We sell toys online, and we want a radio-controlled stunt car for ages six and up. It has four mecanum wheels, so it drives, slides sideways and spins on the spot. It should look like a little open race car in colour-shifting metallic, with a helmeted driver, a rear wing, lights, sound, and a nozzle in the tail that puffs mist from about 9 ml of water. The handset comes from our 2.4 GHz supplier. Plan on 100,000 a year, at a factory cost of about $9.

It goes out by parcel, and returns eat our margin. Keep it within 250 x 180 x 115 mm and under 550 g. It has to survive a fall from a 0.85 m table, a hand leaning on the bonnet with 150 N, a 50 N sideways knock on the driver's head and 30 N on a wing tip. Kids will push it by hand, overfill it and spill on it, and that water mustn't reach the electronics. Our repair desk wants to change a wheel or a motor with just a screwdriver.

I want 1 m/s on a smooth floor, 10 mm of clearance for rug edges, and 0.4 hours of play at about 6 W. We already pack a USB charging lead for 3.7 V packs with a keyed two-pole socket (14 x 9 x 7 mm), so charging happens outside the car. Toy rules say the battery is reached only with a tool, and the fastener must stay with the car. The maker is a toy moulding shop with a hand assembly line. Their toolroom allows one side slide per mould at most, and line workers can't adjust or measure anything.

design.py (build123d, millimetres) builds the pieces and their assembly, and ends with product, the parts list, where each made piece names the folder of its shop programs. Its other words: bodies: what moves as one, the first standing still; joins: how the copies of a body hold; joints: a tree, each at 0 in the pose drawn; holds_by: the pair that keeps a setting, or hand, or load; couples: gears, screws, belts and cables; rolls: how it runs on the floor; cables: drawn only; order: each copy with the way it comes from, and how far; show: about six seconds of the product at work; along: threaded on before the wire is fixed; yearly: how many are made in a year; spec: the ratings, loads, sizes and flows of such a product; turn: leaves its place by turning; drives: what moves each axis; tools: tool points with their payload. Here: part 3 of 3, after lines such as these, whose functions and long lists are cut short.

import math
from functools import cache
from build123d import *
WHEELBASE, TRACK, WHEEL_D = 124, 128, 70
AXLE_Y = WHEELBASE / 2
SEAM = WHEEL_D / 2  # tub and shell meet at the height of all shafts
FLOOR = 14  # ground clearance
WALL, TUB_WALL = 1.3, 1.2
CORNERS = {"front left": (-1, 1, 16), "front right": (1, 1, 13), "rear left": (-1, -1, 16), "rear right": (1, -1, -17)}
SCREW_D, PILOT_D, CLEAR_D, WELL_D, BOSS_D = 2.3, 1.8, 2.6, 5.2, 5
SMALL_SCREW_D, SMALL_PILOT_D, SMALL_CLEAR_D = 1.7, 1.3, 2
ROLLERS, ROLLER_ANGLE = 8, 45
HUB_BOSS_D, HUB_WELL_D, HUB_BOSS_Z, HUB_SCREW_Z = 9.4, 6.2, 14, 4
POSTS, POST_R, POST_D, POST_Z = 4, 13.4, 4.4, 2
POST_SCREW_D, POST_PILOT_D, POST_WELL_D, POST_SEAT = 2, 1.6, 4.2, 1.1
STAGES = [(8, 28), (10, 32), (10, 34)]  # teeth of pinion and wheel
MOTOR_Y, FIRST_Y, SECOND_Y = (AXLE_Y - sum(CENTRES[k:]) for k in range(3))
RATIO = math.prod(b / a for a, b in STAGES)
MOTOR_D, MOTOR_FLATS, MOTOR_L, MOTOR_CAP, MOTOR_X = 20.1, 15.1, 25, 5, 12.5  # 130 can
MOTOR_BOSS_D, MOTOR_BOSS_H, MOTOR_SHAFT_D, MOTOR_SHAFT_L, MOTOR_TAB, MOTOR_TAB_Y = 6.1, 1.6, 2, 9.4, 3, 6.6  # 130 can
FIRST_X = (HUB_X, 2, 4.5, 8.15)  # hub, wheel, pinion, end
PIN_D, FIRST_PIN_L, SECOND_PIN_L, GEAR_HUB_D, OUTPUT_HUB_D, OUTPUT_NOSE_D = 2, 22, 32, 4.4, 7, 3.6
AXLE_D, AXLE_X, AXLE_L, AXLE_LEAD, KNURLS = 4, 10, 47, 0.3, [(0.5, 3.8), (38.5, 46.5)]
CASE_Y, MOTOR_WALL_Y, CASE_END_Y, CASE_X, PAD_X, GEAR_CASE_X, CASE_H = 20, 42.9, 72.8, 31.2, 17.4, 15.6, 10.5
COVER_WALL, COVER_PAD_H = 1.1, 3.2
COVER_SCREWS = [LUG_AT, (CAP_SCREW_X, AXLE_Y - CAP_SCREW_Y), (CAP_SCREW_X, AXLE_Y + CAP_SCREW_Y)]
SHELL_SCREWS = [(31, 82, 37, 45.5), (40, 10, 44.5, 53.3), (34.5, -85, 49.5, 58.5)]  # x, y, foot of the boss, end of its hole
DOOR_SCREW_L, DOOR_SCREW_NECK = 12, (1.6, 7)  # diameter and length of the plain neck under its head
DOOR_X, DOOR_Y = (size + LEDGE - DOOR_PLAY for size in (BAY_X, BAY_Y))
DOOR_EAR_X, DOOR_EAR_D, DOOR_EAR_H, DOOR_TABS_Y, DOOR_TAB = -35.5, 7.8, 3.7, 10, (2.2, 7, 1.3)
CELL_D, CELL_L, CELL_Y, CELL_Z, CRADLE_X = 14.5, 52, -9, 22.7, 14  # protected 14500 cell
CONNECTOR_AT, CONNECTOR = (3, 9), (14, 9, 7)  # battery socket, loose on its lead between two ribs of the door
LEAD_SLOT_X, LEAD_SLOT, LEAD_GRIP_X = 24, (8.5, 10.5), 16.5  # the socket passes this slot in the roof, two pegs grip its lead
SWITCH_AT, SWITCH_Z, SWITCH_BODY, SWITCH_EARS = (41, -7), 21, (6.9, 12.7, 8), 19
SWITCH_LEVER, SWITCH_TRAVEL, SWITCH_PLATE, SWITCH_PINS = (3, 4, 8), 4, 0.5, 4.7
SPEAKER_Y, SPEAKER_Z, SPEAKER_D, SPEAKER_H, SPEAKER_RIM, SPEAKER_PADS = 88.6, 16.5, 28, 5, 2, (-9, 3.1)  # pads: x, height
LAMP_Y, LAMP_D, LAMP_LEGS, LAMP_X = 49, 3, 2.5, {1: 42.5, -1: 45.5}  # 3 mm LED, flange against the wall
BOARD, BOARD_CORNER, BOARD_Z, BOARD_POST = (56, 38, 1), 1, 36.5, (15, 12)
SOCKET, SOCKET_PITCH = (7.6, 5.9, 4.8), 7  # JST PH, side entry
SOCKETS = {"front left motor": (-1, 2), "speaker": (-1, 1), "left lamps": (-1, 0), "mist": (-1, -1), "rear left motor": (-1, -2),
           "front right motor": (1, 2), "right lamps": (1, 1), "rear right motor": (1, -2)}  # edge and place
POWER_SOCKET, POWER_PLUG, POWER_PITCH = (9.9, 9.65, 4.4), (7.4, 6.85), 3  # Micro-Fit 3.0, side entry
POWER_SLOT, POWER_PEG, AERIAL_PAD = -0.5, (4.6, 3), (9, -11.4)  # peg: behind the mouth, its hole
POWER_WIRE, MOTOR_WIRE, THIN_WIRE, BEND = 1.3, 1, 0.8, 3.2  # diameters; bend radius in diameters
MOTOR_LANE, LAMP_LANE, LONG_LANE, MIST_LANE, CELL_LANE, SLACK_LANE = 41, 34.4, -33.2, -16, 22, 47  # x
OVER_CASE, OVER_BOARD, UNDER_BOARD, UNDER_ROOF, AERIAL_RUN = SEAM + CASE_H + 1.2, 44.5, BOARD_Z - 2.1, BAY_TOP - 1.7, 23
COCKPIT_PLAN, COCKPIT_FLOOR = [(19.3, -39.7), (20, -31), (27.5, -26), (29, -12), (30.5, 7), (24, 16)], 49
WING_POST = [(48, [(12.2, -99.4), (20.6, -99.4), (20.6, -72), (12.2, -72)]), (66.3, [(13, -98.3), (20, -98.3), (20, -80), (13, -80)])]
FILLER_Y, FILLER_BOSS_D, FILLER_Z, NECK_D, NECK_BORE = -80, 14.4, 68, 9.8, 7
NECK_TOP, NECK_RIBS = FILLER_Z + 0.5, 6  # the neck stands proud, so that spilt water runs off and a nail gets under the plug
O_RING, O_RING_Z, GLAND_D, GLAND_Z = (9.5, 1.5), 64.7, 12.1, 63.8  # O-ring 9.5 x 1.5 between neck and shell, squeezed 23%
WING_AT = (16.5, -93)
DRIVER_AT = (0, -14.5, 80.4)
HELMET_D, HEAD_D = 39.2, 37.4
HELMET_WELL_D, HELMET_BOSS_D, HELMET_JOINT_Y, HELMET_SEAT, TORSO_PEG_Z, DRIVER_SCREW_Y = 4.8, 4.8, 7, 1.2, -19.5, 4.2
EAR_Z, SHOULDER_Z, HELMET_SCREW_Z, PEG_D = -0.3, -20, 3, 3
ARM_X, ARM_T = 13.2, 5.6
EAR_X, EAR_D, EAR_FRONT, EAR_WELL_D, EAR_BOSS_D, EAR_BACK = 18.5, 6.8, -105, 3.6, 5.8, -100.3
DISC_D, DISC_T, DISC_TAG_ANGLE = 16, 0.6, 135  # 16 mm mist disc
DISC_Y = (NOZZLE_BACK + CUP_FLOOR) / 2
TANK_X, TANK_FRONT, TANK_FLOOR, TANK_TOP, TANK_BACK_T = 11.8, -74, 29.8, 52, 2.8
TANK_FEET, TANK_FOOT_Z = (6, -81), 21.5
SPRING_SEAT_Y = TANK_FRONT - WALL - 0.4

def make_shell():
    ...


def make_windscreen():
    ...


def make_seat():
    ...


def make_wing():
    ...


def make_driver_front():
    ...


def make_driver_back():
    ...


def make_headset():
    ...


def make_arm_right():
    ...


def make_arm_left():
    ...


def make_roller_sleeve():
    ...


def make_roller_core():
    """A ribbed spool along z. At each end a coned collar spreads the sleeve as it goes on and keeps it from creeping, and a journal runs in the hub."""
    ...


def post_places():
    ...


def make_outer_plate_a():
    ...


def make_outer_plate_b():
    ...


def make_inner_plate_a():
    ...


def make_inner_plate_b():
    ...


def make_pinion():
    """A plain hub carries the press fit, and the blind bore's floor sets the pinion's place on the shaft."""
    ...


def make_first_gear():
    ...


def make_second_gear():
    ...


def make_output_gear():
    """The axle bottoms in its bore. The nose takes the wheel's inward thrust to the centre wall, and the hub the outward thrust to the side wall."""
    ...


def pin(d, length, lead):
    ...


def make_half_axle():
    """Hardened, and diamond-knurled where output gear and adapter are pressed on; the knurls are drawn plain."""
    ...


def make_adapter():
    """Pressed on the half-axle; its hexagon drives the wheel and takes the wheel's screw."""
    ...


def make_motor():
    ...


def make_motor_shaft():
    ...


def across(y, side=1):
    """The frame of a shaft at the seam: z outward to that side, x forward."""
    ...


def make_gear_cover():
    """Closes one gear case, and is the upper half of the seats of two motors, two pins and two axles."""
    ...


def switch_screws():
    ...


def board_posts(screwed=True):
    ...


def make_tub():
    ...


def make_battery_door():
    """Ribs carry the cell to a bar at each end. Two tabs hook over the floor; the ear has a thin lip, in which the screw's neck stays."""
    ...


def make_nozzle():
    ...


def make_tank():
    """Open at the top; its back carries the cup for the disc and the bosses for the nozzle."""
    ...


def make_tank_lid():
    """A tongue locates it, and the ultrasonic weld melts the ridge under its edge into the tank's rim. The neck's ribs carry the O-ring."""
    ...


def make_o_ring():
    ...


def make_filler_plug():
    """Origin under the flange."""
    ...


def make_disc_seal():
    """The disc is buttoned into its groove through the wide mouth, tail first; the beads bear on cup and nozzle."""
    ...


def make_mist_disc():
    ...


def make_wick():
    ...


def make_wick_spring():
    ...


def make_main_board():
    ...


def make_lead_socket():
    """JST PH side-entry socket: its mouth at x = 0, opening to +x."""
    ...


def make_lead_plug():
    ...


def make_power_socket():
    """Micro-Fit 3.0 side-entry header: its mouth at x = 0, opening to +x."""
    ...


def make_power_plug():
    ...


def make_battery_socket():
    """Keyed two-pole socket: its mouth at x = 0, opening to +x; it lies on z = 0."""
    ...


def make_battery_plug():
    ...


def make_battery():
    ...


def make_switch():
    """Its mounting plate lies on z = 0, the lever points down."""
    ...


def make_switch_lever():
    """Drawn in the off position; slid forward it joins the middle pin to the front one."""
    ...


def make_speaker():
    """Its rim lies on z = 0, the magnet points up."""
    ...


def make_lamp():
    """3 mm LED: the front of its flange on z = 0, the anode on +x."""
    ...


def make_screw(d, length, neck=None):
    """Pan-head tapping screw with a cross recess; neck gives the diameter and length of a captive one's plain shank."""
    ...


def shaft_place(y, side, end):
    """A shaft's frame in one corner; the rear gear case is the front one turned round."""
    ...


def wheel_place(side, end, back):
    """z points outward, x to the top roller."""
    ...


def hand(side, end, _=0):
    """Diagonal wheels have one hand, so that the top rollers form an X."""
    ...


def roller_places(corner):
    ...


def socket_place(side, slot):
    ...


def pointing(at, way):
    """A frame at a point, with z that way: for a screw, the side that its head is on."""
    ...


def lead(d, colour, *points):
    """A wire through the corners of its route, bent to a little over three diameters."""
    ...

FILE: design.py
def harness():
    """Every wire of the car. Red runs from pin 1 of each socket, its plus, to the plus terminal of motor or lamp."""
    board_top = BOARD_Z + BOARD[2]
    level, back = board_top + SOCKET[2] / 2, BOARD[0] / 2 + 1.8  # where the wires leave their plugs
    bay_z, wires = FLOOR + TUB_WALL + CONNECTOR[2] / 2, []
    for pole, colour in ((1, "red"), (-1, "black")):
        def plug(name, run):
            side, slot = SOCKETS[name]
            return [(side * x, slot * SOCKET_PITCH - side * pole, level) for x in (back + run, back)]

        low, high = OVER_CASE + 0.5 + pole / 2, OVER_CASE + 2.5 + pole / 2
        for name, (side, end, _) in CORNERS.items():
            x, y = side * (MOTOR_LANE + 0.7 * pole), end * (MOTOR_Y + pole * MOTOR_TAB_Y)
            terminal = (side * (MOTOR_X + MOTOR_L + MOTOR_TAB - 0.4), y, SEAM + 0.8)
            wires.append(lead(MOTOR_WIRE, colour, terminal, (x, y, level), (x, end * (CASE_Y - 2.5), level), *plug(f"{name} motor", 4)))
            x, y, way_in = side * LAMP_LANE, end * LAMP_Y + pole * LAMP_LEGS / 2, plug(f"{name.split()[1]} lamps", LAMP_LANE - back)
            wires.append(lead(THIN_WIRE, colour, (side * (LAMP_X[end] - 4), y, SEAM), (x, y, SEAM), (x, y, low),
                              (x, way_in[0][1] + end * SOCKET_PITCH, low), *way_in))
        x, y, run = SPEAKER_PADS[0], SPEAKER_Y + 1.2 * pole, -LONG_LANE - back
        wires.append(lead(THIN_WIRE, colour, (x, y, SPEAKER_Z + SPEAKER_PADS[1] + 0.8), (x, y, SEAM - 5), ((x + LONG_LANE) / 2, AXLE_Y, high),
                          (LONG_LANE, MOTOR_WALL_Y + 1, high), (LONG_LANE, CASE_Y - 1, high), *plug("speaker", run)))
        x, tag = MIST_LANE - pole / 2, Vector(DISC_D / 2 + 4, 0.8 * pole).rotate(Axis.Z, DISC_TAG_ANGLE)
        wires.append(lead(THIN_WIRE, colour, (tag.X, DISC_Y, SEAM + tag.Y), (x, DISC_Y, OVER_CASE - 1 - pole / 2), (x, TANK_FRONT - 4, OVER_CASE),
                          (LONG_LANE, -MOTOR_WALL_Y - 5, high), (LONG_LANE, 1 - CASE_Y, high), *plug("mist", run)))
        # from the cell to its plug; from the socket in a loop of 50 mm to the grip, so that both come out of the bay, and on through the roof
        (mouth, y), x = CONNECTOR_AT, CELL_LANE + pole
        wires.append(lead(POWER_WIRE, colour, (x, CELL_Y + CELL_D / 2, CELL_Z), (x, y + 2 * pole, bay_z), (mouth + CONNECTOR[0] / 2, y + 2 * pole, bay_z)))
        pair_y = y + pole * POWER_WIRE / 2
        loop = [(mouth - CONNECTOR[0], y + 2 * pole, bay_z), (-CELL_LANE, y + 2 * pole, bay_z), (-CELL_LANE, pair_y, UNDER_ROOF),
                (LEAD_SLOT_X - 3.5, pair_y, UNDER_ROOF), (LEAD_SLOT_X + 3, pair_y, UNDER_BOARD)]
        # minus goes straight to the board's plug and plus through the switch, each with a bight that lets the plug be drawn
        (x, y), pins = SWITCH_AT, SWITCH_Z + SWITCH_BODY[2] + 3
        power = (BOARD[0] / 2 + POWER_PLUG[0], POWER_SLOT * SOCKET_PITCH + pole * POWER_PITCH / 2, board_top + POWER_SOCKET[2] / 2)
        bight = [(SLACK_LANE, *power[1:]), power]
        if pole > 0:
            wires += [lead(POWER_WIRE, colour, *loop, (x - 6, y + 2 * SWITCH_PINS, UNDER_BOARD), (x, y + SWITCH_PINS, pins)),
                      lead(POWER_WIRE, colour, (x, y, pins), (SLACK_LANE, y - 5, pins), *bight)]
        else:
            wires.append(lead(POWER_WIRE, colour, *loop, (x - 7, 3, UNDER_BOARD + 1), (SLACK_LANE, 3, UNDER_BOARD + 1), *bight))
    x, y = AERIAL_PAD
    return wires + [lead(THIN_WIRE, "white", (x, y, board_top), (x, y, OVER_BOARD), (x, y + AERIAL_RUN, OVER_BOARD))]


if __name__ == "__main__":
    corners, up, down = list(CORNERS.values()), (0, 0, 1), (0, 0, -1)
    home, turned, over_x = Location(), Rot(0, 0, 180), Rot(180, 0, 0)
    driver = Location(DRIVER_AT)
    sleeve, core, motor, motor_shaft = make_roller_sleeve(), make_roller_core(), make_motor(), make_motor_shaft()
    pinion, first_gear, second_gear, output_gear = make_pinion(), make_first_gear(), make_second_gear(), make_output_gear()
    half_axle, adapter, cover, lamp = make_half_axle(), make_adapter(), make_gear_cover(), make_lamp()
    outer_a, outer_b, inner_a, inner_b = make_outer_plate_a(), make_outer_plate_b(), make_inner_plate_a(), make_inner_plate_b()
    first_pin, second_pin = pin(PIN_D, FIRST_PIN_L, 0.2), pin(PIN_D, SECOND_PIN_L, 0.2)
    socket, plug = make_lead_socket(), make_lead_plug()
    screw, board_screw, post_screw, small_screw = make_screw(SCREW_D, 8), make_screw(SCREW_D, 5), make_screw(POST_SCREW_D, 8), make_screw(SMALL_SCREW_D, 6)
    connector = Location((*CONNECTOR_AT, FLOOR + TUB_WALL))
    disc = Plane((0, DISC_Y, SEAM), x_dir=(1, 0, 0), z_dir=(0, -1, 0)).location * Rot(0, 0, DISC_TAG_ANGLE)
    assembly = Compound(children=[
        home * make_tub(),  # Tub-1
        home * make_shell(),  # Shell-1
        home * make_windscreen(),  # Windscreen-1
        home * make_seat(),  # Seat-1
        home * make_wing(),  # Wing-1
        driver * make_driver_front(),  # Driver front-1
        driver * make_driver_back(),  # Driver back-1
        driver * make_headset(),  # Headset-1
        driver * Pos(-ARM_X, 0, SHOULDER_Z) * make_arm_left(),  # Left arm-1
        driver * Pos(ARM_X, 0, SHOULDER_Z) * make_arm_right(),  # Right arm-1
        *[place * sleeve for c in corners for place in roller_places(c)],  # Roller sleeve
        *[place * core for c in corners for place in roller_places(c)],  # Roller core
        *[wheel_place(*c) * outer_a for c in corners if hand(*c) > 0],  # Outer plate A
        *[wheel_place(*c) * outer_b for c in corners if hand(*c) < 0],  # Outer plate B
        *[wheel_place(*c) * over_x * inner_a for c in corners if hand(*c) > 0],  # Inner plate A
        *[wheel_place(*c) * over_x * inner_b for c in corners if hand(*c) < 0],  # Inner plate B
        *[wheel_place(*c) * Pos(x, y * hand(*c), POST_Z - POST_SEAT) * over_x * post_screw for c in corners for x, y in post_places()],  # Hub screw
        *[wheel_place(*c) * Pos(0, 0, HUB_SCREW_Z) * screw for c in corners],  # Wheel screw
        *[wheel_place(*c) * Pos(0, 0, -TRACK / 2) * adapter for c in corners],  # Adapter
        *[shaft_place(AXLE_Y, *c[:2]) * Pos(0, 0, AXLE_X) * half_axle for c in corners],  # Half-axle
        *[shaft_place(AXLE_Y, *c[:2]) * output_gear for c in corners],  # Output gear
        *[shaft_place(SECOND_Y, *c[:2]) * second_gear for c in corners],  # Second gear
        *[shaft_place(FIRST_Y, *c[:2]) * first_gear for c in corners],  # First gear
        *[shaft_place(MOTOR_Y, *c[:2]) * pinion for c in corners],  # Pinion
        *[shaft_place(MOTOR_Y, *c[:2]) * motor_shaft for c in corners],  # Motor shaft
        *[shaft_place(MOTOR_Y, *c[:2]) * motor for c in corners],  # Motor
        *[shaft_place(FIRST_Y, 1, end) * Pos(0, 0, -FIRST_PIN_L / 2) * first_pin for end in (1, -1)],  # First pin
        *[shaft_place(SECOND_Y, 1, end) * Pos(0, 0, -SECOND_PIN_L / 2) * second_pin for end in (1, -1)],  # Second pin
        *[place * cover for place in (home, turned)],  # Gear cover
        *[Pos(side * x, end * y, SEAM + COVER_PAD_H) * screw for end in (1, -1) for side in (1, -1) for x, y in COVER_SCREWS],  # Cover screw
        *[pointing((side * x, y, foot - TUB_WALL), down) * screw for x, y, foot, _ in SHELL_SCREWS for side in (1, -1)],  # Shell screw
        driver * pointing((0, HELMET_JOINT_Y - HELMET_SEAT, HELMET_SCREW_Z), (0, -1, 0)) * screw,  # Helmet screw-1
        pointing((0, DRIVER_AT[1] + DRIVER_SCREW_Y, COCKPIT_FLOOR - WALL), down) * make_screw(SCREW_D, 6),  # Driver screw-1
        *[pointing((side * WING_AT[0], WING_AT[1], WING_POST[1][0] - WALL), down) * small_screw for side in (1, -1)],  # Wing screw
        home * make_nozzle(),  # Nozzle-1
        home * make_tank(),  # Tank-1
        home * make_tank_lid(),  # Tank lid-1
        Pos(0, FILLER_Y, (O_RING_Z + FILLER_Z - WALL) / 2) * make_o_ring(),  # O-ring-1
        Pos(0, FILLER_Y, NECK_TOP) * make_filler_plug(),  # Filler plug-1
        disc * make_mist_disc(),  # Mist disc-1
        disc * make_disc_seal(),  # Disc seal-1
        pointing((0, DISC_Y + DISC_T / 2, SEAM), (0, 1, 0)) * make_wick(),  # Wick-1
        pointing((0, SPRING_SEAT_Y, SEAM), (0, -1, 0)) * make_wick_spring(),  # Wick spring-1
        *[pointing((side * EAR_X, EAR_BACK - WALL, SEAM), (0, -1, 0)) * small_screw for side in (1, -1)],  # Nozzle screw
        *[pointing((side * TANK_FEET[0], TANK_FEET[1], TANK_FOOT_Z - TUB_WALL), down) * screw for side in (1, -1)],  # Tank screw
        Pos(0, 0, BOARD_Z) * make_main_board(),  # Main board-1
        *[Pos(x, y, BOARD_Z + BOARD[2]) * board_screw for x, y in board_posts()],  # Board screw
        *[socket_place(*at) * socket for at in SOCKETS.values()],  # Lead socket
        *[socket_place(*at) * plug for at in SOCKETS.values()],  # Lead plug
        socket_place(1, POWER_SLOT) * make_power_socket(),  # Power socket-1
        socket_place(1, POWER_SLOT) * make_power_plug(),  # Power plug-1
        Pos(*SWITCH_AT, SWITCH_Z) * make_switch(),  # Switch-1
        Pos(*SWITCH_AT, SWITCH_Z) * make_switch_lever(),  # Switch lever-1
        *[Pos(x, y, SWITCH_Z + SWITCH_PLATE) * small_screw for x, y in switch_screws()],  # Switch screw
        Pos(0, SPEAKER_Y, SPEAKER_Z) * make_speaker(),  # Speaker-1
        *[across(end * LAMP_Y, side).location * Pos(0, 0, LAMP_X[end]) * lamp for side, end, _ in corners],  # Lamp
        pointing((-CELL_L / 2, CELL_Y, CELL_Z), (1, 0, 0)) * make_battery(),  # Battery-1
        connector * make_battery_socket(),  # Battery socket-1
        connector * make_battery_plug(),  # Battery plug-1
        home * make_battery_door(),  # Battery door-1
        pointing((DOOR_EAR_X, 0, FLOOR + DOOR_EAR_H - TUB_WALL), down) * make_screw(SCREW_D, DOOR_SCREW_L, DOOR_SCREW_NECK),  # Door screw-1
    ])


# ---------------------------------------------------------------- Product
def copies(name, count, first=1):
    return [f"{name}-{first + k}" for k in range(count)]


def put(names, way=(0, 0, 1), travel=40):
    return {"put": names if isinstance(names, list) else [names], "from": list(way), "travel": travel}


def moulded(folder, finish, material="ABS", **more):
    return {"folder": folder, "material": material, "finish": finish, **more}


def wheel_drives():
    """Bodies, joints, couples, drives, joins and wheel assembly of the four corners."""
    out = {key: [] for key in ("joints", "couples", "drives", "joins", "rolling", "build")} | {"bodies": {}}
    for n, (name, corner) in enumerate(CORNERS.items(), 1):
        side, end, _ = corner
        plate = f"plate {'A' if hand(*corner) > 0 else 'B'}-{1 if end > 0 else 2}"
        outer, inner, outward, inward = f"Outer {plate}", f"Inner {plate}", (side, 0, 0), (-side, 0, 0)
        screws = copies("Hub screw", POSTS, POSTS * (n - 1) + 1)
        sleeves, cores = (copies(piece, ROLLERS, ROLLERS * (n - 1) + 1) for piece in ("Roller sleeve", "Roller core"))
        shafts = [(name, AXLE_Y, [f"Output gear-{n}", f"Half-axle-{n}", f"Adapter-{n}", outer, inner, f"Wheel screw-{n}", *screws]),
                  (f"{name} second gear", SECOND_Y, [f"Second gear-{n}"]),
                  (f"{name} first gear", FIRST_Y, [f"First gear-{n}"]), (f"{name} rotor", MOTOR_Y, [f"Pinion-{n}", f"Motor shaft-{n}"])]
        for body, y, members in shafts:
            out["bodies"][body] = members
            out["joints"].append({"name": body, "type": "hinge", "on": "car", "moves": body,
                                  "at": [side * (TRACK / 2 if body == name else FIRST_X[2]), end * y, SEAM], "axis": [-1, 0, 0]})
        for (slow, _, wheel), (fast, _, pinion), (small, large) in zip(shafts, shafts[1:], STAGES[::-1]):
            out["couples"].append({"follows": fast, "drive": slow, "ratio": -large / small, "between": [pinion[0], wheel[0]]})
        # the motor gives 0.7 mN m rated and 2.9 mN m stalled behind cell and bridge; the gears pass on 73%
        out["drives"].append({"joint": name, "by": [f"Motor-{n}", f"Motor shaft-{n}"], "rated": round(0.0007 * RATIO * 0.73, 3),
                              "peak": round(0.0029 * RATIO * 0.73, 3), "speed": round(13000 * 6 / RATIO)})
        out["joins"] += [[f"Pinion-{n}", f"Motor shaft-{n}", "press"], [f"Output gear-{n}", f"Half-axle-{n}", "press"],
                         [f"Adapter-{n}", f"Half-axle-{n}", "press"], [f"Lamp-{n}", "Tub-1", "glue"]]
        steps = [{"put": [inner]}]  # in a nest, whose eight vees hold the rollers at their angle until the outer plate is on
        for k, (sleeve, core, place) in enumerate(zip(sleeves, cores, roller_places(corner)), 1):
            roller, axis = f"{name} roller {k}", tuple(Plane(place).z_dir)
            out["bodies"][roller] = [core, sleeve]
            out["joints"].append({"name": roller, "type": "hinge", "on": name, "moves": roller, "at": list(place.position), "axis": list(axis)})
            out["joins"].append([sleeve, core, "press"])
            steps += [{"group": roller, "steps": [{"put": [core]}, put(sleeve, axis, 32)]}, put(f"@{roller}", axis, 35)]
        out["build"] += [{"group": f"{name} wheel", "steps": [*steps, put(outer, outward, 30), put(screws, inward, 25)]},
                         put(f"@{name} wheel", outward, 25), put(f"Wheel screw-{n}", outward, 25)]
        out["rolling"].append([name, *sleeves])
    return out


def gear_case_steps(k, end):
    """Motors and axles are laid in first; the greased gear shafts roll into mesh between them, and the cover goes on its spigots."""
    mine = [(n, (side, 0, 0), (-side, 0, 0)) for n, (side, at, _) in enumerate(CORNERS.values(), 1) if at == end]
    groups = [(f"motor {n}", [{"put": [f"Motor-{n}", f"Motor shaft-{n}"]}, put(f"Pinion-{n}", inward, 10)]) for n, _, inward in mine]
    groups += [(f"axle {n}", [{"put": [f"Half-axle-{n}"]}, put(f"Output gear-{n}", inward, 10), put(f"Adapter-{n}", outward, 15)])
               for n, outward, inward in mine]
    groups += [(f"{shaft} shaft {k}", [{"put": [f"{shaft} pin-{k}"]}, *(put(f"{shaft} gear-{n}", outward, 20) for n, outward, _ in mine)])
               for shaft in ("First", "Second")]
    count = 2 * len(COVER_SCREWS)
    return [*(step for name, steps in groups for step in ({"group": name, "steps": steps}, put(f"@{name}"))),
            put(f"Gear cover-{k}"), put(copies("Cover screw", count, count * (k - 1) + 1))]


WHEELS = wheel_drives()
METALLIC = "#3c7f86 chrome"  # really an iridescent, non-conducting vacuum coat, which the radio passes
AMBER = "#b06a32 translucent plastic"  # the hubs are MABS, the clear kind of ABS
SKY = "#58aef5 plastic"
BELOW, BEHIND = (0, 0, -1), (0, -1, 0)
MOTOR = "small brushed DC motor 130, 3.7 V, 13000 rpm, with knurled shaft and 100 nF suppressor"
SWITCH = "slide switch SPDT 6 A with mounting ears, 4 mm travel, lever 8"

product = {
    "name": "RC mecanum-wheel stunt car",
    "yearly": 100000,
    "pieces": {
        "Tub": moulded("tub", "#1c1c1e plastic"),
        "Shell": moulded("shell", METALLIC),
        "Windscreen": moulded("windscreen", METALLIC),
        "Seat": moulded("seat", METALLIC),
        "Headset": moulded("headset", METALLIC),
        "Wing": moulded("wing", SKY),
        "Nozzle": moulded("nozzle", SKY),
        "Driver front": moulded("driver_front", SKY),
        "Driver back": moulded("driver_back", SKY),
        "Left arm": moulded("arm_left", SKY, "PVC"),
        "Right arm": moulded("arm_right", SKY, "PVC"),
        "Roller sleeve": moulded("roller_sleeve", "#1f6ad6 plastic", "TPE"),
        "Roller core": moulded("roller_core", "white plastic", "PP"),
        "Outer plate A": moulded("outer_plate_a", AMBER),
        "Outer plate B": moulded("outer_plate_b", AMBER),
        "Inner plate A": moulded("inner_plate_a", AMBER),
        "Inner plate B": moulded("inner_plate_b", AMBER),
        "Adapter": moulded("adapter", "white plastic", "acetal (POM)"),
        "Pinion": moulded("pinion", "white plastic", "acetal (POM)"),
        "First gear": moulded("first_gear", "#e8e2cf plastic", "PA6"),
        "Second gear": moulded("second_gear", "white plastic", "acetal (POM)"),
        "Output gear": moulded("output_gear", "#e8e2cf plastic", "PA6"),
        "Gear cover": moulded("gear_cover", "#1c1c1e plastic"),
        "Battery door": moulded("battery_door", "#1c1c1e plastic"),
        "Tank": moulded("tank", "white plastic"),
        "Tank lid": moulded("tank_lid", "white plastic"),
        "Filler plug": moulded("filler_plug", "#3f9ff0 plastic", "TPE"),
        "Disc seal": moulded("disc_seal", "white rubber", "silicone"),
        "Half-axle": {"folder": "half_axle", "material": "bolt steel 23MnB4", "finish": "zinc steel"},
        "Wick spring": {"folder": "wick_spring", "material": "stainless steel 304", "finish": "stainless steel"},
        "Main board": {"folder": "main_board", "material": "FR4", "finish": "green"},
        "Motor": {"bought": MOTOR, "material": "steel", "finish": "zinc steel", "grams": 16.6},
        "Motor shaft": {"bought": MOTOR, "material": "steel", "finish": "steel", "grams": 0.27},
        "First pin": {"bought": f"ISO2338 {PIN_D}x{FIRST_PIN_L}"},
        "Second pin": {"bought": f"ISO2338 {PIN_D}x{SECOND_PIN_L}"},
        "Battery": {"bought": "lithium-ion cell 14500, high-drain 10 C, 3.7 V, 800 mAh, with 8 A protection board and thermistor", "material": "steel",
                    "finish": "blue plastic", "grams": 20},
        "Battery socket": {"bought": "keyed 2-pole wire socket, 7 A", "material": "PA6", "finish": "black plastic", "grams": 0.8},
        "Battery plug": {"bought": "keyed 2-pole wire plug, 7 A", "material": "PA6", "finish": "black plastic", "grams": 0.7},
        "Power socket": {"bought": "Micro-Fit 3.0 2-pole header, side entry, 8.5 A", "material": "PA6", "finish": "black plastic", "grams": 0.7},
        "Power plug": {"bought": "Micro-Fit 3.0 2-pole plug, 8.5 A", "material": "PA6", "finish": "black plastic", "grams": 0.5},
        "Lead socket": {"bought": "JST PH 2-pole socket, side entry, 2 A", "material": "PA6", "finish": "white plastic", "grams": 0.2},
        "Lead plug": {"bought": "JST PH 2-pole plug, 2 A", "material": "PA6", "finish": "white plastic", "grams": 0.1},
        "Switch": {"bought": SWITCH, "material": "zinc steel", "finish": "zinc steel", "grams": 1.7},
        "Switch lever": {"bought": SWITCH, "material": "pom", "finish": "black plastic", "grams": 0.2},
        "Speaker": {"bought": "mylar speaker 28 mm with solder pads, 8 ohm, 1 W", "material": "zinc steel", "finish": "zinc steel", "grams": 5.5},
        "Lamp": {"bought": "3 mm LED, colour-changing, 3 V 20 mA", "material": "epoxy", "finish": "clear", "grams": 0.1},
        "Mist disc": {"bought": "piezo mist disc 16 mm, 110 kHz, 1.5 W", "material": "stainless steel", "finish": "stainless steel", "grams": 0.6},
        "O-ring": {"bought": "ORING {}x{}".format(*O_RING)},
        "Wick": {"bought": "cotton wick 6 x 13", "material": "felt", "finish": "white", "grams": 0.1},
        **{f"{name} screw": {"bought": f"TAPPING {SCREW_D}x8"} for name in ("Wheel", "Cover", "Shell", "Helmet", "Tank")},
        "Driver screw": {"bought": f"TAPPING {SCREW_D}x6"},
        "Board screw": {"bought": f"TAPPING {SCREW_D}x5"},
        "Door screw": {"bought": f"captive tapping screw {SCREW_D} x {DOOR_SCREW_L}, necked under its head", "material": "steel", "finish": "zinc steel",
                       "threads": [{"male": True, "d": SCREW_D, "pitch": -0.8, "from": [0, 0, -DOOR_SCREW_NECK[1]], "to": [0, 0, -DOOR_SCREW_L]}]},
        **{f"{name} screw": {"bought": f"TAPPING {SMALL_SCREW_D}x6"} for name in ("Nozzle", "Switch", "Wing")},
        "Hub screw": {"bought": f"TAPPING {POST_SCREW_D}x8"},
    },
    "bodies": {"car": ["Tub-1"], **WHEELS["bodies"], "switch lever": ["Switch lever-1"]},
    "joins": [*WHEELS["joins"], ["Windscreen-1", "Shell-1", "glue"], ["Seat-1", "Shell-1", "glue"],
              *([piece, "Driver front-1", "glue"] for piece in ("Headset-1", "Left arm-1", "Right arm-1")),
              ["Tank lid-1", "Tank-1", "weld"], ["Filler plug-1", "Tank lid-1", "press"], ["Speaker-1", "Tub-1", "glue"],
              ["Battery socket-1", "Battery door-1", "rests"], ["Battery plug-1", "Battery socket-1", "press"],
              ["Power socket-1", "Main board-1", "solder"], ["Power plug-1", "Power socket-1", "press"],
              *([socket, "Main board-1", "solder"] for socket in copies("Lead socket", len(SOCKETS))),
              *([plug, socket, "press"] for plug, socket in zip(copies("Lead plug", len(SOCKETS)), copies("Lead socket", len(SOCKETS))))],
    "joints": [*WHEELS["joints"],
               {"name": "power", "type": "slide", "on": "car", "moves": "switch lever", "at": [*SWITCH_AT, SWITCH_Z], "axis": [0, 1, 0],
                "range": [0, SWITCH_TRAVEL], "holds_by": ["Switch lever-1", "Switch-1"]}],
    "couples": WHEELS["couples"],
    "drives": WHEELS["drives"],
    "rolls": {"along": [0, 1, 0], "wheels": WHEELS["rolling"]},
    "tools": [{"on": "Tank-1", "at": [0, FILLER_Y, TANK_TOP], "payload_kg": 0.009}],  # the water is all that it carries
    # Main rail: the cell gives 3.7 V, 1.6 A on average and 5.8 A at most, through the battery plug, the slide switch (the stop) and the power plug.
    # Each motor has one bridge (1.5 A from 2.7 V up) of the HR8833 U2 (front) or U3 (rear) and a 26 AWG pair to its own socket. The bridge
    # chops at 1.25 A, in a start or a reversal too, and a resettable fuse that holds 0.5 A cuts a jammed motor off within seconds.
    # For forward, red is high on the right and black on the left.
    # Side rail, behind a 1.1 A resettable fuse: the speaker (0.2 A) on Q3 and the sound chip U4; the mist disc (0.55 A) on Q1 and the tapped coil,
    # which steps up to 80 V from peak to peak. The lamps (20 mA each on a full cell, two to a plug and resistor) hang on Q2.
    # Logic rail: 3 V and 30 mA from U5, behind a diode and a reservoir that keep the motors' dips from it. The receiver U1 has a 30 mm wire aerial,
    # ramps each start, and stops all motors when the signal is lost. There are no encoders or sensors.
    "cables": harness(),
    "order": [
        {"put": ["Tub-1"]},
        *gear_case_steps(1, 1),
        *gear_case_steps(2, -1),
        put(["Switch-1", "Switch lever-1"]), put(copies("Switch screw", 2)), put("Speaker-1"), put(copies("Lamp", 4)),
        # the switch comes wired to the power plug and the battery socket, which is now dropped through the slot in the bay's roof
        {"group": "board", "steps": [{"put": ["Main board-1"]}, put([*copies("Lead socket", len(SOCKETS)), "Power socket-1"], travel=10)]},
        put("@board"), put(copies("Board screw", 2)), {"put": ["Power plug-1"], "path": [[8, 0, 0], [0, 0, 30]]},
        *({"put": [plug], "path": [[6 * side, 0, 0], [0, 0, 30]]} for plug, (side, _) in zip(copies("Lead plug", len(SOCKETS)), SOCKETS.values())),
        {"group": "mist unit", "steps": [{"put": ["Tank-1"]}, put("Tank lid-1", travel=10),
                                         {"group": "disc", "steps": [{"put": ["Disc seal-1"]}, put("Mist disc-1", (0, 1, 0), 10)]},
                                         *(put(piece, BEHIND, 30) for piece in ("Wick spring-1", "Wick-1", "@disc", "Nozzle-1")),
                                         put(copies("Nozzle screw", 2), BEHIND, 15), put("O-ring-1", travel=10)]},
        put("@mist unit"), put(copies("Tank screw", 2), BELOW),
        {"group": "top", "steps": [
            {"put": ["Shell-1"]}, put("Windscreen-1"), put("Seat-1"), put("Wing-1"), put(copies("Wing screw", 2), BELOW),
            {"group": "driver", "steps": [{"put": ["Driver front-1"]}, put(["Headset-1", "Left arm-1", "Right arm-1"], BEHIND),
                                          put("Driver back-1", BEHIND), put("Helmet screw-1", BEHIND)]},
            {"put": ["@driver"], "path": [[0, 0, 60]]}, put("Driver screw-1", BELOW)]},
        put("@top", travel=60), put(copies("Shell screw", 6), BELOW, 50), put("Filler plug-1", travel=20),
        *WHEELS["build"],
        {"group": "battery lead", "steps": [{"put": ["Battery socket-1"]}, put("Battery plug-1", (1, 0, 0), 10)]},
        put("@battery lead", BELOW), put("Battery-1", BELOW),
        {"put": ["Battery door-1"], "turn": {"at": [DOOR_X, 0, FLOOR], "axis": [0, -1, 0], "angle": 20}, "path": [[-8, 0, -3], [0, 0, -20]]},
        put("Door screw-1", BELOW),
    ],
    "show": [{"move": {"power": SWITCH_TRAVEL}, "seconds": 0.4}, {"light": True, "seconds": 0.4},
             {"move": {"roll": 260}, "seconds": 1.6}, {"move": {"roll": -180}, "seconds": 2.2}, {"move": {"roll": 0}, "seconds": 1.4}],
    "spec": {"size": [159, 224, 101], "volts": 3.7, "watts": 6, "run_hours": 0.4,
             "grams": 425,
             # a hand leaning on the bonnet, a knock on the helmet, a finger on the wing's tip, the cell landing on its door from 0.85 m
             "loads": [{"on": "Shell-1", "newtons": 150, "way": [0, 0, -1], "at": [0, 30, 68.5]},
                       {"on": "Driver back-1", "newtons": 50, "way": [1, 0, 0], "at": [-HELMET_D / 2, DRIVER_AT[1] - 2, DRIVER_AT[2]]},
                       {"on": "Wing-1", "newtons": 30, "way": [0, 0, -1], "at": [37, WING_AT[1], 73.5]},
                       {"on": "Battery door-1", "newtons": 45, "way": [0, 0, -1], "at": [0, CELL_Y, FLOOR + TUB_WALL]}]},
}
